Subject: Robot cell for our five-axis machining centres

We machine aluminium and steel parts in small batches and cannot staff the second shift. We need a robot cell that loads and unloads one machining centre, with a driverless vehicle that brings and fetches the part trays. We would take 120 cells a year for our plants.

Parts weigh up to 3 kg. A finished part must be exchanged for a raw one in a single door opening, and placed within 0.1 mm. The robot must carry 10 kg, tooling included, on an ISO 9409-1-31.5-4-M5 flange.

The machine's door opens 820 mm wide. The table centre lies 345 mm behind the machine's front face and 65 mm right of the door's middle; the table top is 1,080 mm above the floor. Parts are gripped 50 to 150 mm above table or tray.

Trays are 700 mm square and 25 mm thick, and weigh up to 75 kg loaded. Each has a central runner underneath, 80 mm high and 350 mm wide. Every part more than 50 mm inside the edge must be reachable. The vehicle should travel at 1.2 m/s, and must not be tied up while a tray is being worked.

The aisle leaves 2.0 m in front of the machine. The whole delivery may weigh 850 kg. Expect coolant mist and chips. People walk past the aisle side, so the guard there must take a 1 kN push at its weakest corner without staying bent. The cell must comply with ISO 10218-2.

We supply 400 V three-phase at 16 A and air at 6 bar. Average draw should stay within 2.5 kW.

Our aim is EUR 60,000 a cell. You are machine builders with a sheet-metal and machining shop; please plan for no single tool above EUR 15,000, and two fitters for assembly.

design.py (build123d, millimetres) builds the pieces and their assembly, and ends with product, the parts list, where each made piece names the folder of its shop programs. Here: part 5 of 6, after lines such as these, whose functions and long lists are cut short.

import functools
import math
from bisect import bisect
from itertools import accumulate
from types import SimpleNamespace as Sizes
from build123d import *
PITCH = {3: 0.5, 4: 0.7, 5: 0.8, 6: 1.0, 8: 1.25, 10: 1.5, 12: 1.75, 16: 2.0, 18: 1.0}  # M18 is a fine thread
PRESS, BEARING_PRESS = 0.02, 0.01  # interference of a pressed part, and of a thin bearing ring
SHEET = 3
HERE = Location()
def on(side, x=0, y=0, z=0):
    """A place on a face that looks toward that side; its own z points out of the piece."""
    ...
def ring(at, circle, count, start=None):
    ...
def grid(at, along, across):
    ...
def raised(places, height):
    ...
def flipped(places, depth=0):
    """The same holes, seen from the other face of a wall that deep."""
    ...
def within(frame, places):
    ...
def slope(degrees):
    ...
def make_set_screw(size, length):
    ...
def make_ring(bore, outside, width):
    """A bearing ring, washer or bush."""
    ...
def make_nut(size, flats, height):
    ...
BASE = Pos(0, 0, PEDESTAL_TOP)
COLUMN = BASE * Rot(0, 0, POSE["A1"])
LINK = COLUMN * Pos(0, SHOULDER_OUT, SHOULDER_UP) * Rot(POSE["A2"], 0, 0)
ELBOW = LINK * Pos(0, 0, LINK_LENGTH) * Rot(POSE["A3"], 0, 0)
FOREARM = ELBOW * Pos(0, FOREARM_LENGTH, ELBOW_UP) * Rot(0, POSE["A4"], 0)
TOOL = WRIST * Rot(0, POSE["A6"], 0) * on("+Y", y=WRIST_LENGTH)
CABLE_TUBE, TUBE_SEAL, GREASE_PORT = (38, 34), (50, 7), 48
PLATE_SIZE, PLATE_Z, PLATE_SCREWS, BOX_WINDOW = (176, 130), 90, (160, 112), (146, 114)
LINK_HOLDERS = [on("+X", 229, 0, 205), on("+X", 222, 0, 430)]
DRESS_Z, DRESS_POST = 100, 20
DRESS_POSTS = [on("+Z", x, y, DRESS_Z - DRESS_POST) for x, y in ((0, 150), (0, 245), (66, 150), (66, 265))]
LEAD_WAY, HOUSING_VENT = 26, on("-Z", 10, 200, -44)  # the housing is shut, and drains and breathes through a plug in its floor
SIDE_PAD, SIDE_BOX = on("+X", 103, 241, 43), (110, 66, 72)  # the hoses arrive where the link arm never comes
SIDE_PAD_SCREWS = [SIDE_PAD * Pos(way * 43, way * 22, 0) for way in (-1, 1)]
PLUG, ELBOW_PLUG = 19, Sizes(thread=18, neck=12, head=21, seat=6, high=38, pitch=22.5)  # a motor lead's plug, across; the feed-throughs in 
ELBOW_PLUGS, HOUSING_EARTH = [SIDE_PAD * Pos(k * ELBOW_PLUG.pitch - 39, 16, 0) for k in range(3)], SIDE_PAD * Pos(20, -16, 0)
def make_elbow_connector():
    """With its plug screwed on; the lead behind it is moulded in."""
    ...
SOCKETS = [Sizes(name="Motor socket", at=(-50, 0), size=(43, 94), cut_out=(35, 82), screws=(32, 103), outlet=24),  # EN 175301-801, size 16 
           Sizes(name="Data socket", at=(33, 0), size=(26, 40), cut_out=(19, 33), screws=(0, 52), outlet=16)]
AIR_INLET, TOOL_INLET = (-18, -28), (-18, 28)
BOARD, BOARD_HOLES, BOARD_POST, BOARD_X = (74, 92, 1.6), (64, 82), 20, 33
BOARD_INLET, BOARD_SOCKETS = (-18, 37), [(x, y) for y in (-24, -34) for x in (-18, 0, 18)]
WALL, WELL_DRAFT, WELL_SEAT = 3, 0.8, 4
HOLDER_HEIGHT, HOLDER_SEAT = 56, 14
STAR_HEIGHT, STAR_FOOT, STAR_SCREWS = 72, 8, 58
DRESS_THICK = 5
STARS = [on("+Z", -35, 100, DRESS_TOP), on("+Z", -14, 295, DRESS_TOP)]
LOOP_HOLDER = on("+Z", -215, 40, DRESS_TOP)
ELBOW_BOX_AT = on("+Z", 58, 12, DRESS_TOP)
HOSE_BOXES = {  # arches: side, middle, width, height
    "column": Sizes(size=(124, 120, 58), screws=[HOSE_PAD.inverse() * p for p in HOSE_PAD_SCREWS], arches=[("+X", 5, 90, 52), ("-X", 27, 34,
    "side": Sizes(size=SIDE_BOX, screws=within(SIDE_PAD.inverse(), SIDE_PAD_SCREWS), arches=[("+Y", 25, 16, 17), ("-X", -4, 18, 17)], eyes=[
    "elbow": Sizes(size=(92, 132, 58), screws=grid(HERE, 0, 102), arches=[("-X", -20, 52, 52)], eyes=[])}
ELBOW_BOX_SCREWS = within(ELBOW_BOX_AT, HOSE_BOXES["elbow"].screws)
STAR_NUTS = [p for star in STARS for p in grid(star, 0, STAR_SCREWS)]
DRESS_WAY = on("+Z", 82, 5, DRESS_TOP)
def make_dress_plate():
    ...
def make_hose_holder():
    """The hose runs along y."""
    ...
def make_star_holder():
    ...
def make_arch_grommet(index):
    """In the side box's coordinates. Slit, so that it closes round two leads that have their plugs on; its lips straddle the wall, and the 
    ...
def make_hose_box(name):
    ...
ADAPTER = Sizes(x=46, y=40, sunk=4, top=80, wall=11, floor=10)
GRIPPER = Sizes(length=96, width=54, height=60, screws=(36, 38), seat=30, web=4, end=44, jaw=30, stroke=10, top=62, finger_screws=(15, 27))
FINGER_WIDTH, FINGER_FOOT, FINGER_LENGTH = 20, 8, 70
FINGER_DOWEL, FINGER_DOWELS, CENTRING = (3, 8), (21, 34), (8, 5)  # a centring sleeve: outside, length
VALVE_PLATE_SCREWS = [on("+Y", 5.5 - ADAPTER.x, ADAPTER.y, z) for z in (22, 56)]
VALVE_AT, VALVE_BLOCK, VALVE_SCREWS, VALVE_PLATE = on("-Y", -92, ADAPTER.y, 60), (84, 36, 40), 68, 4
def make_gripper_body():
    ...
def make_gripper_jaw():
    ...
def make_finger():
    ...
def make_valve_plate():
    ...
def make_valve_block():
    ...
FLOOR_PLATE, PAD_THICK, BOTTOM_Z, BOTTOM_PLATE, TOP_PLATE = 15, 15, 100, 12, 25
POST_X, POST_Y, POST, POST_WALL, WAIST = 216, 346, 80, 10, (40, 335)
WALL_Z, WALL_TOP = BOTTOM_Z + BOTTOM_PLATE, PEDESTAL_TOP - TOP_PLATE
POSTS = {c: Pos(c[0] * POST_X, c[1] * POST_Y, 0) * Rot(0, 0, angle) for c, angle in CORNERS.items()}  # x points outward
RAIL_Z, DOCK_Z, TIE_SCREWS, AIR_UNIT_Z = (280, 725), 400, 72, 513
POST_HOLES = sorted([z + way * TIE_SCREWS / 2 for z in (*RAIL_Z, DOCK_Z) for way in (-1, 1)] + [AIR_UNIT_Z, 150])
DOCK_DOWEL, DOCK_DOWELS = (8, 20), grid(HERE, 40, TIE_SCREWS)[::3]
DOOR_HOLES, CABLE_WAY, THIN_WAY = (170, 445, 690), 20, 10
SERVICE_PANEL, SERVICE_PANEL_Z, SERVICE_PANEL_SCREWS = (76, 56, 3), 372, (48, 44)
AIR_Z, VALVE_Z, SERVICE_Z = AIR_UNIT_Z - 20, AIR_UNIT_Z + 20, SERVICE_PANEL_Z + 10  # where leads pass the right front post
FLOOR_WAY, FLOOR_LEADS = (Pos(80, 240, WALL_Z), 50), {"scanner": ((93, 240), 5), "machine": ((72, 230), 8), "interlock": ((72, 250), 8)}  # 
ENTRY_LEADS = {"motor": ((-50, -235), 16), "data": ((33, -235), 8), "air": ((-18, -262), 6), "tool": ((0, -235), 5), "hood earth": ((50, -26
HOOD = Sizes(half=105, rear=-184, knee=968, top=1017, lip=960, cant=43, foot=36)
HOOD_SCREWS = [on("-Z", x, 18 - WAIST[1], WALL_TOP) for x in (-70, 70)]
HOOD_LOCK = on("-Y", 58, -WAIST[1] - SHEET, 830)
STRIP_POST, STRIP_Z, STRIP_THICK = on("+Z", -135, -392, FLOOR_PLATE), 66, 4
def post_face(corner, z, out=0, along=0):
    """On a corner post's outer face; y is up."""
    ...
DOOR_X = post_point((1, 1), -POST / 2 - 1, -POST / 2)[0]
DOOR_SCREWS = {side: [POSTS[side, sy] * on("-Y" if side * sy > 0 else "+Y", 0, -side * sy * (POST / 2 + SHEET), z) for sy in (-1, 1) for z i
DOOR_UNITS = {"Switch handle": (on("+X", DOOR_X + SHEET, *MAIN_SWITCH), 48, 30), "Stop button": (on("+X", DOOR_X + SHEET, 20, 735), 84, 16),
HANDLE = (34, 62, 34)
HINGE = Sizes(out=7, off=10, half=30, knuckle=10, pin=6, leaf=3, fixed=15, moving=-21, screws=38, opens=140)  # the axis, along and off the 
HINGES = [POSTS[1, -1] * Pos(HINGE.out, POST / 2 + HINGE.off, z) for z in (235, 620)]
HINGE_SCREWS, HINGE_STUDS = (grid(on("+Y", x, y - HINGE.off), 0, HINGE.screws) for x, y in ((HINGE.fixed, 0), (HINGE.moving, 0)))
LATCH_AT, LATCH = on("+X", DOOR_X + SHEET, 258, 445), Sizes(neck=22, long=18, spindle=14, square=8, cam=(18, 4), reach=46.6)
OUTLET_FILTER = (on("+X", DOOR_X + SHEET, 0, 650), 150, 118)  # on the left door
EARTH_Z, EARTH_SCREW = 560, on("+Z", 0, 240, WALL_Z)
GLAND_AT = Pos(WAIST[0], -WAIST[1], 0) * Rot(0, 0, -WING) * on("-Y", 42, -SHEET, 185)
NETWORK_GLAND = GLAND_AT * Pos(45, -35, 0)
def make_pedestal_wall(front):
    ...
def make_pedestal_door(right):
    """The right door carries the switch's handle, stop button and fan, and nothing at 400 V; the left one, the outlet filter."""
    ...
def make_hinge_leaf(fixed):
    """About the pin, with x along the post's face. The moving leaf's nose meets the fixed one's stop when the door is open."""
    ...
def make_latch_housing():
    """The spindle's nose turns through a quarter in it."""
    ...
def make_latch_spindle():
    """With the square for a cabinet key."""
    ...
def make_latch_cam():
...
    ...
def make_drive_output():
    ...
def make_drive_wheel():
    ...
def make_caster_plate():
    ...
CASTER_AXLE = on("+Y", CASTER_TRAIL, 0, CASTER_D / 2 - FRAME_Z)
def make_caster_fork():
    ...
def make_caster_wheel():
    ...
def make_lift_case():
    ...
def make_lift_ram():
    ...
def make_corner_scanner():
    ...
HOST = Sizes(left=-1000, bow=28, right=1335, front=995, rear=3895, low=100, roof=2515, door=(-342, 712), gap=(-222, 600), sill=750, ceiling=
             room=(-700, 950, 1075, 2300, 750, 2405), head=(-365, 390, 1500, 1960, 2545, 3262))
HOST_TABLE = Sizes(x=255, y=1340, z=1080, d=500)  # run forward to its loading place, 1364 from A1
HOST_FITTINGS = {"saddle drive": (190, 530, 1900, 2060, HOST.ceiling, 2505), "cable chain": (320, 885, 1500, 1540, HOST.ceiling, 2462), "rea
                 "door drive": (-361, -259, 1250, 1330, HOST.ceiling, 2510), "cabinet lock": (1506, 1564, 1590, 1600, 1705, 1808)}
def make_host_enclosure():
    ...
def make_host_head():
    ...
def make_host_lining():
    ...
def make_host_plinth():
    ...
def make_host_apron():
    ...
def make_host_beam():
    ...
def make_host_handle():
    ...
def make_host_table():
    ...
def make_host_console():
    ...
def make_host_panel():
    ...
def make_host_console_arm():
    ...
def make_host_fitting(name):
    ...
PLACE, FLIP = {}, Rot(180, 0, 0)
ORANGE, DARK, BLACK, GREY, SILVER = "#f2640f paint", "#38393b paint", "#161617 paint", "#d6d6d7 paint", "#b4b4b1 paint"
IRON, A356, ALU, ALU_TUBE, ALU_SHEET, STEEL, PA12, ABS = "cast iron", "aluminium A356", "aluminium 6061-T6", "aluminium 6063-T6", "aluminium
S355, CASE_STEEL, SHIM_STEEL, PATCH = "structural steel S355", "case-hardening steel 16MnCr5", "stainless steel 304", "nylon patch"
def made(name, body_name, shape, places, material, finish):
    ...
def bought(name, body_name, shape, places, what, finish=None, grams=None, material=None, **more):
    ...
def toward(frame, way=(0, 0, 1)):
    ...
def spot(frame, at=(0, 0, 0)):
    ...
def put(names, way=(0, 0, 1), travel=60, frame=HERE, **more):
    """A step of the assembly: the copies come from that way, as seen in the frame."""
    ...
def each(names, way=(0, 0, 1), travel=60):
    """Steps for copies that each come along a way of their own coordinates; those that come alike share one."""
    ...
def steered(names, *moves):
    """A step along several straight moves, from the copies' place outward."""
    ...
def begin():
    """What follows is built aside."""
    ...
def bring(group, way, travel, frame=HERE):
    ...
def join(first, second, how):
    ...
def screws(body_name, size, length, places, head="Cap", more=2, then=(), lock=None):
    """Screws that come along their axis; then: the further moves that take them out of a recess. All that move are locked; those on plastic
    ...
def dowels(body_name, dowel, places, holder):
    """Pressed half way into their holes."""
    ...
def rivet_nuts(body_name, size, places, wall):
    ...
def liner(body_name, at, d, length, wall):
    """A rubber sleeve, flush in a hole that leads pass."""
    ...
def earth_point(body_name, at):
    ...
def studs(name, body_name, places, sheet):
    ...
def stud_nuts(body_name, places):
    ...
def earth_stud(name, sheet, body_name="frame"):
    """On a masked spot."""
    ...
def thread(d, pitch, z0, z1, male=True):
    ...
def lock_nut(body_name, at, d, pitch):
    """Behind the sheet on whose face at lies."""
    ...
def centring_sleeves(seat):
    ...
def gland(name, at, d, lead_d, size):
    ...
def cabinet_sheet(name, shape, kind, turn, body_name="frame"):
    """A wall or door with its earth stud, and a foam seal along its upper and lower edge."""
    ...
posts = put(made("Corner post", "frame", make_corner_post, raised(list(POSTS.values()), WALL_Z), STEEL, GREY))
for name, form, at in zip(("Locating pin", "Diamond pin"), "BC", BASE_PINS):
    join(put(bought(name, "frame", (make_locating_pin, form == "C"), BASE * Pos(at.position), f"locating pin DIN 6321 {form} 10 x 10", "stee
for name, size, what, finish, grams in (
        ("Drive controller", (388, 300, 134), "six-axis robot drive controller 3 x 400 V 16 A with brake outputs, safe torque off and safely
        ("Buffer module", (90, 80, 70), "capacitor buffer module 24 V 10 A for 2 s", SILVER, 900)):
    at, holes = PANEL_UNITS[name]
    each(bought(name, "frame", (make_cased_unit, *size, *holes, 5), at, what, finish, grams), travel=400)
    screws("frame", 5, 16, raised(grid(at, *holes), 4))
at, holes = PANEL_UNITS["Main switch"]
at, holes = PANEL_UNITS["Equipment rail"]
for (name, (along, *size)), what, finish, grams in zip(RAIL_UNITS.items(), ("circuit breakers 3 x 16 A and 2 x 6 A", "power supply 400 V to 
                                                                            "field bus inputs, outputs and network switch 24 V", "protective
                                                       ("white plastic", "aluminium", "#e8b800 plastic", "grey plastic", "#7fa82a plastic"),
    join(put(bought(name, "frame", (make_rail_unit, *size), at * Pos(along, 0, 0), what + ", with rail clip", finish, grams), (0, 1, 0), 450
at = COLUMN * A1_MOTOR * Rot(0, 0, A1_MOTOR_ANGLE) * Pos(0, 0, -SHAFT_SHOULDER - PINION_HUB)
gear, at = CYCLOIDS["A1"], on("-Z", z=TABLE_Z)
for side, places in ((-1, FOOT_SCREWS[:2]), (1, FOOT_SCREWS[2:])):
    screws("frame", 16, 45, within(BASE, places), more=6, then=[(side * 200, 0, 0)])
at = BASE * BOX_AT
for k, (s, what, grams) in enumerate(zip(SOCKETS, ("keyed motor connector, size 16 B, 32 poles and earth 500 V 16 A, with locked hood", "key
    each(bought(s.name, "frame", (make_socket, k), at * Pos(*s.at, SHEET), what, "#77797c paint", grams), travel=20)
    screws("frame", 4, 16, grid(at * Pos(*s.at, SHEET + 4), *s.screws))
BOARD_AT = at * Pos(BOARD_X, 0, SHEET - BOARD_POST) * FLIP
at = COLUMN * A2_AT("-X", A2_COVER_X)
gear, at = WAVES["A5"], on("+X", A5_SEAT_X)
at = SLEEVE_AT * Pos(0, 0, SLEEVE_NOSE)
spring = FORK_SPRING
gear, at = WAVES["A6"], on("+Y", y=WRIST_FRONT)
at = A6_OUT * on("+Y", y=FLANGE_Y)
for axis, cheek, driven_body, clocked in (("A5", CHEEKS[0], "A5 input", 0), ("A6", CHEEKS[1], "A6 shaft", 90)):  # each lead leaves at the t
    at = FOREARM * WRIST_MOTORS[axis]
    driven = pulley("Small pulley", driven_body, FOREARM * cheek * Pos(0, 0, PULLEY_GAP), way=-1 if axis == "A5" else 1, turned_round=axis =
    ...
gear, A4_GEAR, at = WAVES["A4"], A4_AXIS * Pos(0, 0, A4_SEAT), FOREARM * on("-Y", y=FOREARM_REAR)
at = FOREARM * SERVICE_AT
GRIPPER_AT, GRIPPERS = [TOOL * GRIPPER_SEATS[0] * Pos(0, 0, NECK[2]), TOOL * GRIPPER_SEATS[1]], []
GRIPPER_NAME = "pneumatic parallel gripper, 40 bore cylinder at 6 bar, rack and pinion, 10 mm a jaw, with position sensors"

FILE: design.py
for k, (at, length) in enumerate(zip(GRIPPER_AT, (75, 45)), 1):
    centring_sleeves(at)
    case = bought("Gripper body", "tool", make_gripper_body, at, GRIPPER_NAME, "#b4b4b2 paint", 700, ALU)
    jaws = [bought(name, f"jaw {k}{side}", make_gripper_jaw, at * turn, GRIPPER_NAME, "steel", 90, "steel C45")[0] for name, side, turn in zip(("Gripper jaw", "Gripper counter jaw"), "ab", HALF_TURNS)]
    put(case + jaws, (0, 0, 1), 20, at)
    screws("tool", 5, length, grid(at * Pos(0, 0, GRIPPER.seat), *GRIPPER.screws))
    for side, turn in zip("ab", HALF_TURNS):
        begin()
        finger = put(made("Finger", f"jaw {k}{side}", make_finger, at * turn * Pos(0, 0, GRIPPER.top), "aluminium 7075-T6", "aluminium"))
        dowels(f"jaw {k}{side}", FINGER_DOWEL, [at * turn * on("-Z", x, 0, GRIPPER.top) for x in FINGER_DOWELS], finger)
        bring(f"finger {k}{side}", (0, 0, 1), 20, at)
        screws(f"jaw {k}{side}", 4, 16, [at * turn * Pos(x, 0, GRIPPER.top + FINGER_FOOT) for x in GRIPPER.finger_screws])
    GRIPPERS.append(Sizes(at=at, case=case[0], jaws=jaws))
begin()
put(made("Valve plate", "tool", make_valve_plate, TOOL * on("-Y", y=ADAPTER.y + VALVE_PLATE), ALU_SHEET, "#b4b4b2 paint"))
each(bought("Valve block", "tool", make_valve_block, TOOL * VALVE_AT, "two bistable 5/2 solenoid valves 24 V 1 W on a manifold with check valves and sensor inputs", "#3a3a3c plastic", 220), travel=20)
screws("tool", 4, 20, grid(TOOL * VALVE_AT * Pos(0, 0, 16), VALVE_SCREWS, 0))
bring("valves", (0, 1, 0), 60, TOOL)
screws("tool", 4, 12, within(TOOL, raised(VALVE_PLATE_SCREWS, VALVE_PLATE)))

each(made("Dress post", "arm housing", (make_spacer, DRESS_POST), within(ELBOW, DRESS_POSTS), ALU, "aluminium"), travel=20)
dress_plate = each(made("Dress plate", "arm housing", make_dress_plate, ELBOW * Pos(0, 0, DRESS_Z), ALU_SHEET, DARK), travel=20)
rivet_nuts("arm housing", 6, within(ELBOW, STAR_NUTS), dress_plate)
liner("arm housing", ELBOW * DRESS_WAY, LEAD_WAY, DRESS_THICK, dress_plate)
screws("arm housing", 6, 35, within(ELBOW, raised(DRESS_POSTS, DRESS_POST + DRESS_THICK)), "Button")
each(bought("Star holder", "arm housing", make_star_holder, within(ELBOW, STARS), "star-shaped guide for a 48 mm dress pack hose", "#161617 plastic", material="PA6"), travel=20)
screws("arm housing", 6, 25, within(ELBOW, raised(STAR_NUTS, STAR_FOOT)), "Button", lock=PATCH)
each(made("Elbow hose box", "arm housing", (make_hose_box, "elbow"), ELBOW * ELBOW_BOX_AT, ABS, "#4a2022 plastic"), travel=20)
screws("arm housing", 5, 65, within(ELBOW, raised(ELBOW_BOX_SCREWS, HOSE_BOXES["elbow"].size[2])), lock=PATCH)
each(bought("Elbow connector", "arm housing", make_elbow_connector, within(ELBOW, ELBOW_PLUGS), "keyed hybrid feed-through M18 with O-ring, lead and plug, IP67: three phases and earth 630 V 5 A, eight poles 63 V",
            "chrome", 55, threads=thread(ELBOW_PLUG.thread, PITCH[ELBOW_PLUG.thread], 0, -ELBOW_PLUG.neck)), travel=20)
each(bought("Housing vent", "arm housing", (make_set_screw, 8, 8), ELBOW * HOUSING_VENT, "sintered drain and breather plug M8", "brass", 3, threads=thread(8, PITCH[8], 0, -8)), travel=12)
earth_point("arm housing", ELBOW * HOUSING_EARTH)
begin()
put(made("Side hose box", "arm housing", (make_hose_box, "side"), ELBOW * SIDE_PAD, ABS, "#4a4b4d plastic"))
for k, name in enumerate(("Air line grommet", "Motor lead grommet")):
    each(bought(name, "arm housing", (make_arch_grommet, k), ELBOW * SIDE_PAD, "split edge grommet for two leads", "black rubber", material="rubber NBR"), (0, 0, -1), 22)
bring("side box", (0, 0, 1), 50, ELBOW * SIDE_PAD)  # its rim takes liquid gasket, and the screws that pass the housing's wall take sealant
screws("arm housing", 5, 80, within(ELBOW, raised(SIDE_PAD_SCREWS, SIDE_BOX[2])), lock=PATCH)
for body_name, places in (("arm housing", [ELBOW * LOOP_HOLDER]), ("link arm", within(LINK, LINK_HOLDERS))):
    each(bought("Hose holder", body_name, make_hose_holder, places, "ring holder for a 48 mm corrugated hose", "#161617 plastic", material="PA6"), travel=20)
    screws(body_name, 8, 25 if body_name == "link arm" else 30, raised(places, HOLDER_SEAT), more=80, lock=PATCH)
each(bought("Nut M8", "arm housing", (make_nut, 8, 13, 6.8), flipped([ELBOW * LOOP_HOLDER], DRESS_THICK), "ISO4032 M8"), travel=15)

# ---------------------------------------------------------------- the pedestal's skin

DOOR_PARTS = {"Switch handle": (HANDLE, "padlockable door coupling handle for a 6 mm shaft; the door opens only when it is off", "#a81830 plastic", 90),
              "Stop button": ((68, 68, 44), "emergency stop button with two channels in a yellow case", "#f0b400 plastic", 210),
              "Filter fan": ((134, 150, 16), "filter fan 24 V 5 W, IP54", "#c9c9ca plastic", 420), "Outlet filter": ((134, 150, 16), "outlet filter with louvres, IP54", "#c9c9ca plastic", 160)}
DOOR_CLIPS = {"door": on("-X", DOOR_X, -240, 600), "frame": POSTS[1, -1] * on("-X", -POST / 2, 0, 670)}  # the door's leads hang in a loop between them


def door_units(body_name, door, turn, units):
    rivet_nuts(body_name, 4, [p for at, holes, _ in units.values() for p in grid(turn * at, holes, 0)], door)
    for unit, (at, holes, opening) in units.items():
        size, what, finish, grams = DOOR_PARTS[unit]
        shape = make_switch_handle if unit == "Switch handle" else (make_cased_unit, *size, holes, 0, 4, opening - 1)
        each(bought(unit, body_name, shape, turn * at, what, finish, grams), travel=55)
        screws(body_name, 4, 16, raised(grid(turn * at, holes, 0), 4))


def cable_clip(body_name, holder, *then):
    at = DOOR_CLIPS[body_name]
    join(steered(bought("Cable clip", body_name, make_cable_clip, at, "self-adhesive clip for three leads", "black plastic", material="PA6"), toward(at, (0, 0, 40)), *then), holder, "glue")


cable_clip("frame", [posts[3]], (0, 60, 0), (250, 0, 0))
begin()
cable_hood = put(made("Cable hood", "frame", make_cable_hood, on("+X", -HOOD.half), STEEL, GREY))
for x, way in ((HOOD.half, 1), (-HOOD.half - SHEET, -1)):
    join(put(made("Hood cheek", "frame", make_hood_cheek, on("+X", x), STEEL, GREY), (way, 0, 0), 20), cable_hood, "weld")  # TIG corner seam
join(each(bought("Hood plug", "frame", (make_knob, 22, 8, 14.4, 6), HOOD_LOCK, "blanking plug 14 mm", "black rubber", 3, "rubber EPDM"), travel=10), cable_hood, "press")
rivet_nuts("frame", 5, raised(HOOD_SCREWS, -TOP_PLATE), cable_hood)
earth_stud("Cable hood", cable_hood)
bring("cable hood", (0, -1, 0), 170)
screws("frame", 5, 40, HOOD_SCREWS)
begin()
cabinet_sheet("Front wall", (make_pedestal_wall, True), "Wall", HERE)
gland("Supply gland", GLAND_AT, 32, 14, (42, 30))
gland("Network gland", NETWORK_GLAND, 16, 6, (22, 20))
bring("front wall", (0, -1, 0), 80)
begin()
door = cabinet_sheet("Right door", (make_pedestal_door, True), "Hinged door", HERE, "door")
door_units("door", door, HERE, DOOR_UNITS)
cable_clip("door", door)
DOOR_HINGES, what = [], f"steel cabinet hinge 60 mm, with a stop at {HINGE.opens} degrees"
for at in HINGES:
    studs("Hinge stud", "door", within(at, HINGE_STUDS), door)
    DOOR_HINGES.append(put(bought("Hinge leaf", "door", (make_hinge_leaf, False), at, what, "zinc steel") + bought("Hinge bracket", "frame", (make_hinge_leaf, True), at, what, "zinc steel"), (0, 1, 0), 15, at))
    stud_nuts("door", within(at, raised(HINGE_STUDS, SHEET + HINGE.leaf)))
what, at = "quarter-turn cabinet latch 22 mm with O-ring, for a square key", LATCH_AT * Pos(0, 0, -LATCH.long - 0.1)
door_latch = put(bought("Latch spindle", "latch", make_latch_spindle, LATCH_AT, what, "chrome", 25) + bought("Latch housing", "door", make_latch_housing, LATCH_AT, what, "chrome", 35, threads=thread(LATCH.neck, 1, 0, -LATCH.long)), (1, 0, 0), 25)
each(lock_nut("door", LATCH_AT, LATCH.neck, 1), travel=25)
bring("right door", (1, 0, 0), 120)
screws("frame", 6, 12, [at * p for at in HINGES for p in raised(HINGE_SCREWS, HINGE.leaf)], "Button")
steered(bought("Latch cam", "latch", make_latch_cam, at, "cam for a quarter-turn latch, 8 mm square", "zinc steel"), (-120, 0, 0), (0, 250, 0))
screws("latch", 5, 8, at * Pos(0, 0, -LATCH.cam[1]) * FLIP, "Button", more=110, then=[(0, 250, 0)])
begin()
cabinet_sheet("Rear wall", (make_pedestal_wall, False), "Wall", HALF_TURNS[1])
bring("rear wall", (0, 1, 0), 80)
begin()
door_units("frame", cabinet_sheet("Left door", (make_pedestal_door, False), "Door", HALF_TURNS[1]), HALF_TURNS[1], {"Outlet filter": OUTLET_FILTER})
bring("left door", (-1, 0, 0), 120)
screws("frame", 6, 12, DOOR_SCREWS[-1], "Button")
for z in (AIR_Z, VALVE_Z, SERVICE_Z):
    liner("frame", post_face((1, -1), z, SHEET), THIN_WAY, POST + SHEET, [posts[3]])
at = post_face((1, -1), AIR_UNIT_Z, SHEET)  # outside the cabinet, so that it is locked and drained with the doors shut
each(bought("Air unit", "frame", make_air_unit, at, "air service unit 6 bar: lockable dump valve, filter, regulator and pressure switch 24 V", "#4a4b4d paint", 650), travel=20)
screws("frame", 8, 20, at * Pos(0, 0, 8), "Button", more=42)
at, what = post_face((1, -1), SERVICE_PANEL_Z, SHEET), "service panel with a network socket under a flap"
each(bought("Service panel", "frame", make_service_panel, at, what, "#e2e2e2 paint", 60) + bought("Service flap", "frame", make_service_flap, at, what, "#e07818 plastic", 10), travel=20)
screws("frame", 4, 16, grid(at * Pos(0, 0, SERVICE_PANEL[2]), *SERVICE_PANEL_SCREWS), "Button")
TAKEN = {(1, -1): (*RAIL_Z,), (-1, -1): (*RAIL_Z, DOCK_Z), (-1, 1): (DOCK_Z,), (1, 1): RAIL_Z[:1]}  # where plates lie on the posts
UNIT_HOLES = [((1, -1), AIR_UNIT_Z), ((1, -1), DOCK_Z - TIE_SCREWS / 2)]
liner("frame", post_face((-1, -1), RAIL_Z[1], SHEET), CABLE_WAY, POST + SHEET, [posts[2]])
screws("frame", 8, 12, [post_face(c, z, SHEET) for c, taken in TAKEN.items() for z in POST_HOLES if (c, z) not in UNIT_HOLES and all(abs(z - t) != TIE_SCREWS / 2 for t in taken)], "Button")

# ---------------------------------------------------------------- dock, guard and scanners

for side, name, post in ((-1, "Near tray support", posts[2]), (1, "Far tray support", posts[1])):
    at = post_face((-1, side), DOCK_Z, SHEET)
    dowels("frame", DOCK_DOWEL, within(at * Pos(0, 0, -SHEET), DOCK_DOWELS), [post])
    begin()
    stub = put(made("Dock stub", "frame", make_dock_stub, Location(Plane((-TIE_X, side * TIE_Y, DOCK_Z), (0, -side, 0), (-1, 0, 0))), STEEL, "#b9b9ba paint"))
    join(each(made("Dock plate", "frame", make_dock_plate, at, STEEL, "#b9b9ba paint"), (0, 0, -1), 20), stub, "weld")  # MAG fillets
    join(put(made(name, "frame", (make_tray_support, side), on("+X", SUPPORT.far - SUPPORT.nose), STEEL, "#b9b9ba paint"), (-1, 0, 0), 160), stub, "weld")
    bring(name.lower(), (0, 0, 1), 30, at)
    screws("frame", 8, 20, grid(at * Pos(0, 0, TIE_PLATE[2]), 0, TIE_SCREWS), "Button")


def feet(places):
    return put(bought("Levelling foot", "frame", make_levelling_foot, places, "levelling foot M10 x 50", "black plastic", 55, threads=thread(10, PITCH[10], FOOT_HEIGHT, 20)), (0, 0, -1), 45)


def scanner(at):
    what = "safety laser scanner 24 V 7 W, 275 degrees"
    put(bought("Safety scanner", "frame", make_scanner_body, at, what, "#0e0e10 plastic", 1000) + bought("Scanner cap", "frame", make_scanner_cap, at, what, "#f0bc10 plastic", 250), (0, 0, 1), 20, at)


put(made("Strip post", "frame", (make_spacer, STRIP_Z - FLOOR_PLATE), STRIP_POST, ALU, "aluminium"), (0, -1, 0), 60)
begin()
rivet_nuts("frame", 10, Pos(*STRIP.foot, STRIP_Z + STRIP_THICK), put(made("Dock strip", "frame", make_dock_strip, on("+X", STRIP.left), ALU_SHEET, "#b9b9ba paint")))
feet(Pos(*STRIP.foot, 0))
bring("dock strip", (0, -1, 0), 60)
screws("frame", 6, 65, STRIP_POST * Pos(0, 0, STRIP_Z + STRIP_THICK - FLOOR_PLATE))

begin()
guard = {}
for name, way in (("Bottom rail", (0, -1, 0)), ("Guard upright", (0, -1, 0)), ("Left middle rail", (0, -1, 0)), ("Right middle rail", (0, -1, 0)), ("Left guard post", (-1, 0, 0)),
                  ("Right guard post", (1, 0, 0)), ("Top rail", (0, 0, 1))):
    begin()
    guard[name] = put(made(name, "frame", (make_guard_tube, name), GUARD_TUBES[name][0], STEEL, SILVER))
    for at in [at for at, d in GUARD_WAYS.get(name, ()) if d == CABLE_WAY]:  # shut in by the welds, so of metal
        join(each(bought("Cable bush", "frame", (make_ring, CABLE_WAY - 1.8, CABLE_WAY + 2 * PRESS, PROFILE_WALL), at * Pos(0, 0, -PROFILE_WALL), "knurled cable bush 20 mm with rounded lips", "zinc steel"), travel=8),
             guard[name], "press")
    bring(name.lower(), way, 60)
for name, others in (("Left guard post", ("Top rail", "Bottom rail", "Left middle rail")), ("Right guard post", ("Top rail", "Bottom rail", "Right middle rail")),
                     ("Guard upright", ("Top rail", "Bottom rail", "Left middle rail", "Right middle rail"))):
    join(guard[name], [guard[other][0] for other in others], "weld")  # MAG, ground flush in front
TIE_SEATS = []
for side, middle in ((-1, "Left middle rail"), (1, "Right middle rail")):
    for z, rail in zip(RAIL_Z, ("Bottom rail", middle)):
        tie = put(made("Guard tie", "frame", make_guard_tie, Location(Plane((side * TIE_X, GUARD_Y + HALF, z), (side, 0, 0), (0, 1, 0))), STEEL, SILVER), (0, 1, 0), 20)
        TIE_SEATS.append(post_face((side, -1), z, SHEET))
        join(tie, guard[rail] + each(made("Tie plate", "frame", make_tie_plate, TIE_SEATS[-1], STEEL, SILVER), (0, 0, -1), 20), "weld")
for name in ("Left guard post", "Right guard post"):
    at = GUARD_TUBES[name][0]
    join(put(bought("Foot insert", "frame", (make_tube_plug, PROFILE, PROFILE_WALL, 3, 10), at, "threaded tube insert 50 x 50 x 3, M10", "#a9a9a7 plastic", 45), (0, 0, -1), 30), guard[name], "press")
    feet(Pos(at.position.X, at.position.Y, 0))
for name, rail in guard.items():
    for size, places in GUARD_NUTS.items():
        rivet_nuts("frame", size, on_tube(name, places), rail)
bring("guard", (0, -1, 0), 150)
screws("frame", 8, 20, [p for at in TIE_SEATS for p in grid(at * Pos(0, 0, TIE_PLATE[2]), 0, TIE_SCREWS)], "Button")
for name in ("Left middle rail", "Left guard post", "Top rail"):
    join(each(bought("Grommet", "frame", (make_knob, 14, 2, 10.4, PROFILE_WALL + 1, 6), GUARD_WAYS[name][-1][0], "cable grommet 10 mm", "black rubber", 1, "rubber EPDM"), travel=8), guard[name], "press")
for name in ("Guard upright", "Left guard post"):  # behind the switch and the scanner
    liner("frame", *GUARD_WAYS[name][1], PROFILE_WALL, guard[name])
for name, places in HAND_HOLES.items():
    join(each(bought("Hand hole plug", "frame", (make_knob, HAND_HOLE + 5, 2, HAND_HOLE + 0.4, PROFILE_WALL), places, "blanking plug 25 mm", "grey rubber", 4, "rubber EPDM"), travel=8), guard[name], "press")
at = on("-Y", GUARD_UPRIGHT, GUARD_FRONT, SWITCH_Z) * Rot(0, 0, 90)
each(bought("Guard switch", "frame", (make_cased_unit, 164, 56, 44, SWITCH_SCREWS, 0, 6), at, "request and reset switch unit 24 V", "#0e0e10 plastic", 350), travel=20)
screws("frame", 6, 20, raised(grid(at, SWITCH_SCREWS, 0), 4), "Button", lock=PATCH)
put(bought("Lifting eye", "frame", make_eye_bolt, GUARD_NUTS[8], "eye bolt M8 x 18", "zinc steel", 50, threads=thread(8, PITCH[8], 0, -18)), travel=21)
begin()
at = Pos(LAMP_X, GUARD_Y, GUARD_ROOF + BRACKET)
put(made("Lamp bracket", "frame", make_lamp_bracket, Pos(0, GUARD_Y, GUARD_ROOF), ALU_SHEET, GREY))
put(bought("Signal column", "frame", make_signal_column, at, "signal column 24 V 4 W, three lights", "#8f8f90 plastic", 420), travel=35)
screws("frame", 4, 16, flipped(grid(at, 0, 46), BRACKET))
bring("signal column", (0, 0, 1), 40)
put(made("Radio bracket", "frame", make_radio_bracket, Pos(RADIO_X, GUARD_Y, GUARD_ROOF), ALU_SHEET, GREY), travel=20)
screws("frame", 6, 25, LAMP_BRACKET_SCREWS + RADIO_BRACKET_SCREWS, "Button")
put(bought("Radio box", "frame", (make_cased_unit, 66, 88, 38, RADIO_SCREWS, 0, 4), RADIO_AT, "wireless safety link to the vehicle and the pendant, 24 V 3 W", "#77738c plastic", 180), travel=20)
screws("frame", 4, 12, raised(grid(RADIO_AT, RADIO_SCREWS, 0), 4))
put(made("Sensor fork", "frame", make_sensor_fork, SENSOR_AT, PA12, "white plastic"), travel=20)
screws("frame", 6, 25, raised(grid(SENSOR_AT, SENSOR_SCREWS, 0), 8), "Button", lock=PATCH)
what = "3D camera for the tray, 24 V 8 W, field 60 x 75 degrees, 0.3 to 4 m"
put(bought("Dock sensor", "frame", make_dock_sensor, SENSOR_HEAD, what, "#15181f plastic", 260) + bought("Dock sensor front", "frame", make_sensor_front, SENSOR_HEAD, what, "#1f3f78 plastic", 40), travel=80)
screws("frame", 5, 16, [SENSOR_HEAD * on(side, way * (SENSOR.wide / 2 + 8)) for side, way in (("+X", 1), ("-X", -1))], lock=PATCH)
put(bought("Guard sheet", "frame", make_guard_sheet, on("-Y", y=GUARD_FRONT), "clear polycarbonate sheet 1994 x 1947 x 6, hard-coated, cut and drilled to drawing", "#c8d4d8 plastic", 27900, "polycarbonate"), (0, -1, 0), 60)  # after the camera, whose screws come from the front
at = [on("-Y", x, GUARD_FRONT - GUARD_SHEET.thick, z) for x, z in GUARD_SCREWS]
each(bought("Guard washer", "frame", (make_ring, *GUARD_SHEET.washer), at, "wide washer ISO 7093 M6", "zinc steel"), travel=20)
screws("frame", 6, 25, raised(at, GUARD_SHEET.washer[2]), "Button", lock=PATCH)
scanner(Location(Plane((GUARD_LEFT - HALF, GUARD_Y, SCANNER_Z), (0, -1, 0), (-1, 0, 0))))
screws("frame", 6, 12, raised(SCANNER_HOLES, PROFILE_WALL - PROFILE), more=PROFILE)
begin()
at = post_face((1, 1), 0, SHEET)
put(made("Scanner bracket", "frame", make_scanner_bracket, at, ALU_SHEET, GREY))
scanner(at * Pos(SCANNER_OFFSET, REAR_SCANNER_Z, BRACKET))
screws("frame", 6, 16, [at * Pos(SCANNER_OFFSET, REAR_SCANNER_Z + z, 0) * FLIP for z in SCANNER_SCREWS], "Button")
bring("rear scanner", (0, 0, 1), 30, at)
screws("frame", 8, 20, grid(at * Pos(0, RAIL_Z[0], BRACKET), 0, TIE_SCREWS), "Button")

# ---------------------------------------------------------------- pendant stand

begin()
middle, arm_length = STAND_LOW + STAND / 2, (STAND_FOOT - STAND) / 2
STAND_BAR = on("+X", STAND_X - STAND_FOOT / 2, STAND_Y, middle)
STAND_TOES = [Pos(STAND_X, STAND_Y, middle) * turn * on("-Y", y=-STAND / 2) for turn in HALF_TURNS]
STAND_POST = Pos(STAND_X, STAND_Y, STAND_LOW + STAND)
stand_bar = put(made("Stand bar", "frame", (make_stand_tube, STAND_FOOT, (22, STAND_FOOT - 22)), STAND_BAR, ALU_TUBE, SILVER))
stand_toes = each(made("Stand toe", "frame", (make_stand_tube, arm_length, (arm_length - 22,)), STAND_TOES, ALU_TUBE, SILVER), travel=20)
stand_post = put(made("Stand post", "frame", (make_stand_tube, STAND_TOP - STAND_LOW - STAND, ()), STAND_POST, ALU_TUBE, SILVER), travel=20)
join(stand_toes + stand_post, stand_bar, "weld")
join(put(made("Stand arm", "frame", make_stand_arm, [Pos(STAND_X - STAND / 2, STAND_Y, z) for z in STAND_ARM_Z], ALU_SHEET, GREY), (-1, 0, 0), 20), stand_post, "weld")
for at, tube_name in ((STAND_POST * Pos(0, 0, STAND_TOP - STAND_LOW - STAND), stand_post[0]), *((toe * Pos(0, 0, arm_length), name) for toe, name in zip(STAND_TOES, stand_toes))):
    join(each(bought("Tube cap", "frame", (make_tube_plug, STAND, STAND_WALL, 5), at * FLIP, "tube cap 45 x 45 x 4", "black plastic", 12), (0, 0, -1), 20), [tube_name], "press")
for at, tube_name in zip(ring(Pos(STAND_X, STAND_Y, STAND_LOW), STAND_FOOT - 44, 4, 0), (stand_bar[0], stand_toes[1], stand_bar[0], stand_toes[0])):
    rivet_nuts("frame", 10, at * FLIP, [tube_name])
stand_feet = feet(ring(Pos(STAND_X, STAND_Y, 0), STAND_FOOT - 44, 4, 0))
pendant_holder = put(bought("Pendant holder", "frame", make_pendant_holder, HOLDER_AT, "holder for the teach pendant", "#161617 plastic", material="PA6"))
screws("frame", 6, 20, grid(HOLDER_AT * Pos(14, 0, 10), 26, 0), "Button")
pendant = put(bought("Teach pendant", "frame", make_pendant, HOLDER_AT, "cordless teach pendant with its own battery, stop button and enabling switches", "#1c1c1e plastic", 1100), travel=40)
join(pendant, pendant_holder, "rests")
bring("pendant stand", (0, 0, 1), 50)

# ---------------------------------------------------------------- vehicle

begin()
chassis = put(made("Chassis plate", "vehicle", make_chassis_plate, VEHICLE, S355, DARK))
DRIVES = within(VEHICLE, twice(DRIVE_AT))
webs = put(made("Chassis web", "vehicle", make_chassis_web, DRIVES, STEEL, DARK))
frame_plate = put(made("Frame plate", "vehicle", make_frame_plate, VEHICLE, S355, DARK))
skirts = each(made("Vehicle skirt", "vehicle", make_vehicle_skirt, within(VEHICLE, twice(Pos(0, 0, HULL.skirt[0]))), STEEL, "#98989a paint"), (0, 0, -1), 30)
join(webs, chassis + frame_plate, "weld")
join(skirts, chassis, "weld")
WHEEL_DRIVES, CASTER_UNITS, LIFT_UNITS = [], [], []
WHEEL_DRIVE = "wheel drive 48 V 750 W servo gear motor, ratio 20, with brake and encoder"
for at, side in zip(DRIVES, ("far", "near")):
    unit = (bought("Wheel drive", "vehicle", make_wheel_drive, at, WHEEL_DRIVE, BLACK, 5200) + bought("Wheel drive output", side + " wheel", make_drive_output, at, WHEEL_DRIVE, "steel", 1100))
    steered(unit, toward(at, (0, 0, -70)), (0, 0, 220))
    screws("vehicle", 8, 20, ring(at * Pos(0, 0, CHASSIS), DRIVE_CIRCLE, 4), more=150)
    wheel = bought("Drive wheel", side + " wheel", make_drive_wheel, at * Pos(0, 0, HUB_OUT), "drive wheel 180 x 50, polyurethane tread on an iron hub", "#26262a plastic", 4200)
    each(wheel, travel=140)
    screws(side + " wheel", 8, 25, ring(at * Pos(0, 0, HUB_OUT + 12), HUB_CIRCLE, 4), more=100)
    WHEEL_DRIVES.append(Sizes(name=side + " wheel", at=at, unit=unit))
HATCH_NUTS = twice(grid(HATCH_AT, *HATCH_SCREWS))
for way, skirt in zip((1, -1), skirts):
    rivet_nuts("vehicle", 5, [VEHICLE * p for p in HATCH_NUTS if way * p.position.X > 0], [skirt])
each(made("Wheel hatch", "vehicle", make_wheel_hatch, within(VEHICLE, twice(HATCH_AT)), STEEL, "#98989a paint"), travel=20)
screws("vehicle", 5, 16, within(VEHICLE, raised(HATCH_NUTS, SHEET)), "Button")
for turn in within(VEHICLE, HALF_TURNS):  # through the casters' openings
    at, inward = turn * CORNER_SCANNER, toward(turn, (-72, -92, 0))
    steered(bought("Vehicle scanner", "vehicle", make_corner_scanner, at, "safety laser scanner 24 V 4 W, compact", "#0e0e10 plastic", 600), (0, 0, -2), inward, (0, 0, -200))
    screws("vehicle", 5, 16, grid(at * Pos(0, 0, FRAME), 50, 0))
    at = turn * SKIRT_STOP
    each(bought("Vehicle stop button", "vehicle", (make_knob, 40, 14, 22, 30), at, "emergency stop button 22 mm, two channels", "#8c1420 plastic", 45, threads=thread(22, 1, 0, -14)), travel=35)
    steered(lock_nut("vehicle", at, 22, 1), toward(at, (0, 0, -150)), (0, 0, -120))
SKIRT_UNITS = {"Sounder": ("warning sounder 24 V 2 W, 90 dB, IP65", "black plastic", 110), "Battery isolator": ("padlockable battery isolator 48 V 100 A", "#a81830 plastic", 190)}
for turn, skirt, (name, (what, finish, grams)) in zip(within(VEHICLE, HALF_TURNS), skirts, SKIRT_UNITS.items()):
    at, (holes, opening) = turn * SKIRT_UNIT, SKIRT_UNIT_SIZES
    rivet_nuts("vehicle", 4, grid(at, holes, 0), [skirt])
    each(bought(name, "vehicle", make_skirt_unit, at, what, finish, grams), travel=55)
    screws("vehicle", 4, 16, raised(grid(at, holes, 0), 4), "Button")
    at = turn * SKIRT_BUTTON
    each(bought("Start button", "vehicle", (make_knob, 30, 5, 22, 30), at, "twin push button 22 mm, 24 V: on and off, reset", "#2c2c2e plastic", 40, threads=thread(22, 1, 0, -14)), travel=35)
    steered(lock_nut("vehicle", at, 22, 1), toward(at, (0, 0, -170)), (0, 0, -120))
spring = CASTER_SPRING
CASTER = f"sprung swivel caster 125 x 38, polyurethane tread, 500 kg, on a compression spring {spring.outside} x {spring.wire}, free length {spring.free}"
for k, at in enumerate(within(VEHICLE, CASTERS), 1):
    unit = put(bought("Caster plate", "vehicle", make_caster_plate, at, CASTER, "zinc steel", 700) + bought("Caster fork", f"caster {k}", make_caster_fork, at, CASTER, "zinc steel", 850)
               + bought("Caster spring", "vehicle", (make_ring, spring.outside - 2 * spring.wire, spring.outside, spring.fitted), at * Pos(0, 0, spring.seat), CASTER, "steel", 50, "spring steel")
               + bought("Caster wheel", f"caster wheel {k}", make_caster_wheel, at * CASTER_AXLE, CASTER, "#26262a plastic", 1000), (0, 0, -1), 170)
    screws("vehicle", 8, 20, grid(at * Pos(0, 0, FRAME), CASTER_SCREWS, 0))
    CASTER_UNITS.append((at, unit))
at = VEHICLE * VEHICLE_CONTROL_AT
steered(bought("Vehicle controller", "vehicle", (make_cased_unit, 200, 120, 90, *VEHICLE_CONTROL_SCREWS, 6), at, "vehicle controller 48 V with four drive channels, a 24 V converter, safety logic and radio", SILVER, 2600),
        (0, 0, 2), (-300, 0, 0), (0, 0, 200))
screws("vehicle", 6, 12, raised(grid(at, *VEHICLE_CONTROL_SCREWS), 4), "Button", more=170)
put(bought("Battery", "vehicle", (make_cased_unit, 300, 190, 150, *BATTERY_SCREWS, 6), VEHICLE * BATTERY_AT, "lithium iron phosphate battery 48 V 25 Ah with 60 A fuse, protection and thermistor", "#274a8c paint", 13000), travel=170)
screws("vehicle", 6, 12, raised(grid(VEHICLE * BATTERY_AT, *BATTERY_SCREWS), 4), "Button")
at = VEHICLE * CONTACTS_AT
liner("vehicle", at, CABLE_WAY, CHASSIS, chassis)
for way in within(VEHICLE, twice(FRAME_WAY)):
    liner("vehicle", way, CABLE_WAY, FRAME, frame_plate)
each(bought("Charging contacts", "vehicle", (make_cased_unit, 120, 70, 16, *CONTACT_SCREWS, 6), at, "charging contacts 48 V 30 A, live only on the charger", "black plastic", 300), travel=12)
screws("vehicle", 6, 12, raised(grid(at, *CONTACT_SCREWS), 4), "Button")
LIFT = "linear servo actuator 48 V 200 W, ball screw, 7.5 kN, 60 mm, with brake and encoder"
for at, turn in zip(LIFTS, HALF_TURNS[::-1]):
    at = VEHICLE * at * turn
    LIFT_UNITS.append(put(bought("Lift column", "vehicle", make_lift_case, at, LIFT, DARK, 7000) + bought("Lift ram", "deck", make_lift_ram, at, LIFT, "steel", 3500), travel=170))
    screws("vehicle", 8, 16, grid(at * Pos(0, 0, 10), LIFT_SCREWS, LIFT_SCREWS), "Button")
for at, skirt in zip(HALF_TURNS, skirts):
    join(each(bought("Bumper strip", "vehicle", (make_pad, 370, 22, 5), VEHICLE * at * on("+Y", 335, SKIRT_LINE[0][1] + SHEET, 42), "self-adhesive bumper strip 370 x 22", "#c8741a plastic", 60, "TPU"), travel=10), [skirt], "glue")
    at = VEHICLE * at * SKIRT_STOP * Pos(0, 42 - SKIRT_STOP.position.Z, 0)
    join(each(bought("Corner bumper", "vehicle", (make_pad, 150, 22, 5), at, "self-adhesive bumper strip 150 x 22", "#c8741a plastic", 24, "TPU"), travel=10), [skirt], "glue")
for name, length, holes, middle in (("Side cover rail", HULL.side, SIDE_RAIL_SCREWS, Pos(0, HULL.width / 2 - HULL.rail, FRAME_TOP) * Rot(0, 0, 90)),
                                    ("End cover rail", HULL.end, END_RAIL_SCREWS, Pos(HULL.length / 2 - HULL.rail, 0, FRAME_TOP))):
    along = tuple(round((middle.inverse() * p).position.Y) for p in holes)
    put(made(name, "vehicle", (make_cover_rail, length, along), within(VEHICLE, twice(middle * on("-Y", y=length / 2))), ALU_TUBE, "#a2a2a4 paint"), travel=20)
    screws("vehicle", 6, 12, within(VEHICLE, twice(holes)), "Button")
for name, side in (("Left corner cap", 1), ("Right corner cap", -1)):
    places = within(VEHICLE, twice(Pos(0, 0, FRAME_TOP)))
    for at, cap in zip(places, put(made(name, "vehicle", (make_corner_cap, side), places, ABS, "#a2a2a4 plastic"), travel=80)):
        join(each(bought("Corner light", "vehicle", (make_pad, *CORNER_LIGHT), at * cap_cant(side), "self-adhesive LED warning and direction light 100 x 16, 24 V 2 W, IP67", "white plastic", 12), travel=10), [cap], "glue")
put(bought("Screw sleeve", "vehicle", (make_knob, 13, 1, LIMITER, WALL, 6.4), within(VEHICLE, CAP_PLACES), "flanged compression limiter M6 x 3", "zinc steel"), travel=8)
screws("vehicle", 6, 10, within(VEHICLE, raised(CAP_PLACES, 1)), "Button", lock=PATCH)
lid_post = HULL.height - LID - FRAME_TOP
put(made("Lid post", "vehicle", (make_spacer, lid_post), within(VEHICLE, twice(raised(LID_SCREWS, FRAME_TOP - HULL.height))), ALU, "aluminium"), travel=20)
put(made("End lid", "vehicle", make_end_lid, within(VEHICLE, HALF_TURNS), ALU_SHEET, "#9c9c9e paint"), travel=20)
screws("vehicle", 6, 80, within(VEHICLE, twice(LID_SCREWS)), "Countersunk")
begin()
DECK_AT = VEHICLE * Pos(0, 0, DECK_UNDER)
deck = put(made("Lift deck", "deck", make_lift_deck, DECK_AT, ALU_SHEET, "#9c9c9e paint"))
join(put(made("Deck apron", "deck", make_deck_apron, within(DECK_AT, twice(Pos(0, 0, -APRON[0]))), ALU_SHEET, "#9c9c9e paint"), (0, 0, -1), 20), deck, "weld")  # TIG stitches inside
put(made("Deck ring", "deck", make_deck_ring, DECK_AT, ALU_SHEET, "#b4b4b6 paint"), (0, 0, -1), 20)
put(made("Deck cover", "deck", make_deck_cover, DECK_AT * Pos(0, 0, -SHEET), ALU_SHEET, "#8c8c8e paint"), (0, 0, -1), 20)
screws("deck", 6, 16, flipped(ring(DECK_AT, DECK_WELL + 36, 4), 2 * SHEET), "Button")
join(put(bought("Deck pad", "deck", (make_pad, 110, 170, 2), [DECK_AT * Pos(p.position.X, 0, DECK[2]) for p in LIFTS], "self-adhesive grip pad 110 x 170", "#dcdcde plastic", 45, "TPU"), travel=10), deck, "glue")
bring("deck", (0, 0, 1), 80)
screws("deck", 8, 25, [p for lift in LIFTS for p in grid(DECK_AT * Pos(lift.position.X, 0, DECK[2]), RAM_SCREWS, 0)], "Countersunk")
bring("vehicle", (-1, 0, 0), 900)

# ---------------------------------------------------------------- the host machine


def host(name, shape, places, finish):
    """The site's own machine stands on its own foundation; "bought" and "prop" stand for that"""
    return bought("Machining centre " + name, "frame", shape, places, "five-axis machining centre, the host machine", finish, prop=True)


put(host("plinth", make_host_plinth, HERE, "#0c0c0c paint") + host("enclosure", make_host_enclosure, HERE, "#d2d1d6 paint") + host("head", make_host_head, HERE, "#3c3c3c paint") + host("apron", make_host_apron, HERE, "#0a0a6e paint")
    + host("beam", make_host_beam, HERE, "#0c0c0c paint") + host("handle", make_host_handle, [Pos(x, HOST.front + 10, 1190) for x in (-290, 660)], "#0c0c0c paint")
    + host("table", make_host_table, Pos(HOST_TABLE.x, HOST_TABLE.y, HOST.sill), "#303032 paint") + host("console", make_host_console, HERE, "#12128c paint")
    + host("console arm", make_host_console_arm, HERE, "#c4c4dc paint") + host("work room", make_host_lining, HERE, "#74727e paint") + host("front panel", make_host_panel, HERE, "#12128c paint")
    + [host(name, (make_host_fitting, name), HERE, "#141414 paint")[0] for name in HOST_FITTINGS], (0, 1, 0), 600)

# ================================================================ CABLES AND HOSES

CABLES = []
FRAMES = {"frame": HERE, "column": COLUMN, "link arm": LINK, "arm housing": ELBOW, "forearm": FOREARM, "tool": TOOL, "vehicle": VEHICLE, "door": HERE}
POWER, SIGNAL, AIR, CLEAR_TUBE, RUBBER = "#e07818 plastic", "#2f7d46 plastic", "#2f5fb0 plastic", "#b4b4b6 plastic", "#141415 plastic"
EARTH, BEND = "#d8d020 plastic", 3.1


def via(body_name, *points, frame=None):
    """Stations (x, y, z) in a body's frame; three more numbers give the heading there."""
    frame = frame or FRAMES[body_name]
    return [(body_name, Vector(*spot(frame, p[:3])), Vector(*toward(frame, p[3:])).normalized() if p[3:] else None) for p in points]


def cable(d, finish, stations):
    CABLES.append({"d": d, "finish": finish, "through": [[name, [round(v, 2) for v in at], [round(v, 4) for v in way.normalized()]] for name, at, way in stations]})


def hose(d, finish, *legs):
    """Sweeps freely through its stations."""
    run = sum(legs, [])
    ways = [(b[1] - a[1]).normalized() for a, b in zip(run, run[1:])]
    cable(d, finish, [(name, at, u + v if way is None else way) for (name, at, way), u, v in zip(run, ways[:1] + ways, ways + ways[-1:])])


def bent(radius, *legs):
    """Stations of a run that goes straight from corner to corner."""
    run = sum(legs, [])
    ways = [(b[1] - a[1]).normalized() for a, b in zip(run, run[1:])]
    stations = [(*run[0][:2], ways[0])]
    for (name, at, _), u, v in zip(run[1:], ways, ways[1:]):
        cut = radius * max(slope(u.get_angle(v) / 2), 0.16)
        stations += [(name, at - u * cut, u), (name, at + v * cut, v)]
    return stations + [(*run[-1][:2], ways[-1])]


def lead(d, finish, *legs):
    """Bends on a radius of BEND diameters."""
    cable(d, finish, bent(BEND * d, *legs))


def beside(middle, across, u, v):
    """Stations of a lead that lies at u, v in a loom; across: where u points at the loom's start."""
    side, last, stations = Vector(across), middle[0][2], []
    for name, at, way in middle:
        side -= (last + way) * (side.dot(way) / (1 + last.dot(way)))
        stations.append((name, at + side * u + way.cross(side) * v, last := way))
    return stations


def backward(stations):
    return [(name, at, -way) for name, at, way in stations[::-1]]


def sleeves(*stations):
    """Rubber sleeves that guard the last hose against chafing, drawn with it"""
    d, through = CABLES[-1]["d"], CABLES[-1]["through"]
    for body_name, at, way in (through[k] for k in stations):
        cable(round(1.35 * d), RUBBER, [(body_name, Vector(at) + Vector(way) * along, Vector(way)) for along in (-12, 12)])


def entry(name, low, high):
    """Two stations of a lead that rises through the entry frame."""
    return [(*ENTRY_LEADS[name][0], z) for z in (low, high)]


def floor_way(name, high, low):
    return [(*FLOOR_LEADS[name][0], z) for z in (high, low)]


def through_post(z):
    return via("frame", (0, 0, SHEET), (0, 0, -150), frame=post_face((1, -1), z))


# Pedestal
lead(14, RUBBER, via("frame", (0, 0, 30), (0, 0, -110), frame=GLAND_AT), via("frame", (90, -160, 400), (90, -26, 632), (-57, -26, 632)))  # supply to the main switch
for d, finish, *points in (
        (8, RUBBER, (-57, -26, 670), (0, -26, 670), (60, -150, 640), (60, -150, 575), (-47, -150, 575)),  # main switch to breakers
        (10, RUBBER, (-90, -150, 518), (-90, -150, 470)),  # breakers to drive controller
        (5, RUBBER, (-47, -135, 545), (35, -135, 545), (35, -85, 545), (3, -85, 545)),  # breakers to power supply
        (5, AIR, (-60, -90, 622), (-60, -90, 640)),  # the buffer module, across the 24 V
        (5, AIR, (-60, -72, 498), (-60, -72, 470)),  # 24 V to the drive controller, for brakes and resolver board
        (5, AIR, (3, -60, 570), (35, -60, 570), (35, 0, 570), (-7, 0, 570)),  # 24 V to the safety controller
        (5, AIR, (3, -75, 585), (50, -75, 585), (50, 125, 585), (-49, 125, 585)),  # 24 V to the field bus module
        (5, SIGNAL, (-70, 15, 512), (-70, 15, 470)),  # safe torque off and safe limits
        (5, SIGNAL, (-90, 125, 510), (-90, 125, 470)),  # field bus
        (5, SIGNAL, (-70, 45, 608), (-70, 45, 635), (-70, 90, 635), (-70, 90, 610)),  # the safety controller's state, to the field bus
        (5, SIGNAL, (-7, 40, 545), (73, 40, 545), *floor_way("scanner", 480, 60), (93, 460, 60), (200, 515, 150), (232, 492, 150)),  # rear scanner
        (8, SIGNAL, (-49, 160, 540), (66, 160, 540), *floor_way("machine", 480, 45), (60, 470, 45), (60, 560, 5), (60, 900, 5), (60, 975, 60), (60, 1020, 60)),  # machine: door, spindle, fixture
        (8, SIGNAL, (-7, 52, 535), (52, 52, 535), *floor_way("interlock", 510, 45), (72, 470, 45), (72, 560, 5), (72, 900, 5), (72, 975, 60), (72, 1020, 60)),  # machine: stop circuit and door switch
        (4, EARTH, (-45, -19, 632), (-45, 20, 632), (20, 187, 578), (-72, 187, 578)),  # the supply's earth core to its terminal, and from there to each stud
        (4, EARTH, (-72, 187, 572), (-40, 187, 572), (-40, 200, 660), (-108, 200, 660)),
        (4, EARTH, (-72, 187, 560), (-30, 187, 560), (-30, 255, EARTH_Z), (9 - DOOR_X, 255, EARTH_Z)),
        (4, EARTH, (-72, 187, 554), (0, 187, 554), (0, 260, EARTH_Z), (0, WAIST[1] - 9, EARTH_Z)),
        (4, EARTH, (-72, 187, 548), (45, 187, 548), (45, -250, EARTH_Z), (0, -290, EARTH_Z), (0, 9 - WAIST[1], EARTH_Z)),
        (4, EARTH, (-72, 187, 542), (30, 187, 542), (30, 240, 480), (0, 240, 300), (0, 240, WALL_Z + 4)),
        (4, EARTH, (-108, 187, 598), (-108, 187, 625), (-20, 170, 750), *entry("hood earth", 750, 880), (50, 9 - WAIST[1], 880)),
        (4, EARTH, (-95, 187, 598), (-95, 187, 625), (-30, 170, 745), *entry("arm earth", 745, 890), (-48, -253, 890)),  # to the arm, by the motor plug's earth pin
        (4, EARTH, (-100, 187, 522), (-100, 187, 470)),  # drive controller
        (16, POWER, (-10, -175, 470), (-10, -175, 560), *entry("motor", 720, 835)),  # motor cable
        (8, SIGNAL, (5, -150, 470), (5, -150, 500), *entry("data", 700, 862)),  # data cable
        (5, SIGNAL, (-85, 140, 610), (-85, 140, 738), *entry("tool", 738, 880), (TOOL_INLET[0], -235, 918), (TOOL_INLET[0], -197, 918))):  # the grippers' valves and sensors
    lead(d, finish, via("frame", *points))
for d, finish, along, start, end in (  # to the door, with a loop that lets it open
        (5, SIGNAL, -5, [(-70, 20, 608), (-70, 20, 735), (20, 20, 735)], [(DOOR_X - 4.5, -245, 735), (185, -60, 735), (185, 20, 735), (204, 20, 735)]),  # stop button
        (4, AIR, 0, [(3, -60, 530), (100, -60, 530), (100, -60, 727)], [(DOOR_X - 4.5, -240, 640), (DOOR_X - 4.5, -130, 640), (DOOR_X - 4.5, -130, 400), (145, 90, 290), (169, 90, 290)]),  # fan
        (4, EARTH, 5, [(-72, 187, 566), (85, 187, 566), (85, 187, 719)], [(DOOR_X - 4.5, -235, 680), (DOOR_X - 4.5, -208, 680)])):
    lead(d, finish, via("frame", *start), via("frame", (along, 1.6 * along - 57, 4.5), (along, 50, 4.5), frame=DOOR_CLIPS["frame"]), via("frame", (150, -240 + along, 560), (150, -240 + along, 430)),
         via("door", (DOOR_X - 4.5, -240 + along, 430), *end))
lead(6, AIR, through_post(AIR_Z), via("frame", *entry("air", 690, 862), (AIR_INLET[0], -207, 862)))
lead(4, SIGNAL, through_post(VALVE_Z), via("frame", (64, -170, 600), (64, 85, 600), (20, 85, 570), (-49, 85, 570)))  # air valve and pressure switch
lead(4, SIGNAL, through_post(SERVICE_Z), via("frame", (72, -170, 500), (72, 172, 585), (-49, 172, 585)))
lead(6, SIGNAL, via("frame", (0, 0, 20), (0, 0, -90), frame=NETWORK_GLAND), via("frame", (115, -170, 490), (115, 172, 535), (-49, 172, 535)))  # the works' network

# Guard, through the upper left tie and inside the tubes: scanner, dock sensor, signal column, radio box, switch
for k, (start, *tail) in enumerate((
        ((-7, 30, 590), (GUARD_LEFT, GUARD_Y, None), (GUARD_LEFT, GUARD_Y + 12, RAIL_Z[1] - 100), (GUARD_LEFT, GUARD_Y + 12, SCANNER_Z + 120), (GUARD_LEFT, GUARD_Y, SCANNER_Z + 90), (GUARD_LEFT - HALF, GUARD_Y, SCANNER_Z + 90)),
        ((-49, 140, 570), (SENSOR_WAY, GUARD_Y, None), (SENSOR_WAY, GUARD_Y, RAIL_Z[1] + 120),
         *(spot(SENSOR_HEAD, (SENSOR.plugs[0], -SENSOR.half - SENSOR.plug - out, SENSOR.plug_z)) for out in (24, 0))),
        ((-49, 100, 570), (GUARD_LEFT - 8, GUARD_Y, None), (GUARD_LEFT - 8, GUARD_Y, GUARD_TOP - 45), (GUARD_LEFT - 50, GUARD_Y, GUARD_TOP - 45), (LAMP_X, GUARD_Y, GUARD_ROOF - 22)),
        ((-7, 50, 570), (GUARD_LEFT + 4, GUARD_Y, None), (GUARD_LEFT + 4, GUARD_Y, GUARD_TOP), (RADIO_X, GUARD_Y, GUARD_TOP), (RADIO_X, GUARD_Y + 230, GUARD_TOP),
         (RADIO_X, GUARD_Y + 230, GUARD_ROOF + 30), (RADIO_X, GUARD_Y + 168, GUARD_ROOF + 30)),
        ((-7, 15, 555), (GUARD_UPRIGHT, GUARD_Y, None), (GUARD_UPRIGHT, GUARD_Y, SWITCH_Z), (GUARD_UPRIGHT, GUARD_FRONT, SWITCH_Z)))):
    z, turn = RAIL_Z[1] + 3.6 * (k - 2), -TIE_X + math.copysign(0.01, tail[0][0] + TIE_X)
    lead(3.5, "grey plastic", via("frame", start, (start[0] + 85, start[1], start[2]), (55, 35 + 4 * k, 690), (40, -100, z + 32), (-100, -230, z + 28), (-150, -280, z), (turn, -TIE_Y, z), (turn, GUARD_Y, z),
                                     (*tail[0][:2], z), *tail[1:]))

# Base and column. Each motor has leads of its own, with a plug of 19 mm at the far end; they are fed one by one from the base, the thick ones first, and no plug is opened.
# They lie in a slack loop in the base, pass the hollow A1 reducer loose, and go round the A1 motor to the hose box, so that A1 twists them over more than a metre
lead(6, CLEAR_TUBE, via("frame", (GREASE_PORT, 0, 169), (GREASE_PORT, 0, 130), (0, 90, 130), (0, 141, 130), frame=BASE))  # grease
lead(4, SIGNAL, via("frame", (-13, 5, -8), (-52, 5, -8), (-52, BOARD_INLET[1], 34), (*BOARD_INLET, 34), (*BOARD_INLET, 8), frame=BOARD_AT))  # data socket to the board
lead(4, EARTH, via("frame", (-56, -171, 70), (-56, -120, 70), (-100, 0, 130), (-100, 0, 179), frame=BASE))
RESOLVER_AT = [(BOARD_X + u, -155, PLATE_Z - v) for u, v in BOARD_SOCKETS]
IN_BASE = bent(42, via("frame", (0, 0, 180), (0, 0, 48), (60, -72, 45), (124, -10, 45), (85, 104, 45), (-50, 118, 48), (-112, 10, 65), (-58, -55, 80), (-54, -90, 84), frame=BASE))
IN_COLUMN = bent(35, via("column", (0, 0, 305), (0, 0, 366), (78, 0, 366), (78, -96, 357), (76, -122, 354), (72.5, -148, 352)))
IN_HARNESS = {"A4": (-8.3, 4.2), "A5": (0, 4.2), "A6": (8.3, 4.2), "A3": (0, -3.7), "A3 resolver": (6.4, -3.4), "earth": (-6.4, -3.4)}
into_harness = lambda name: via("column", (108, -186 - IN_HARNESS[name][1], 369 + IN_HARNESS[name][0], 1, 0, 0))
from_socket = lambda x, z: (SOCKETS[0].at[0] + x, -171, PLATE_Z + z)
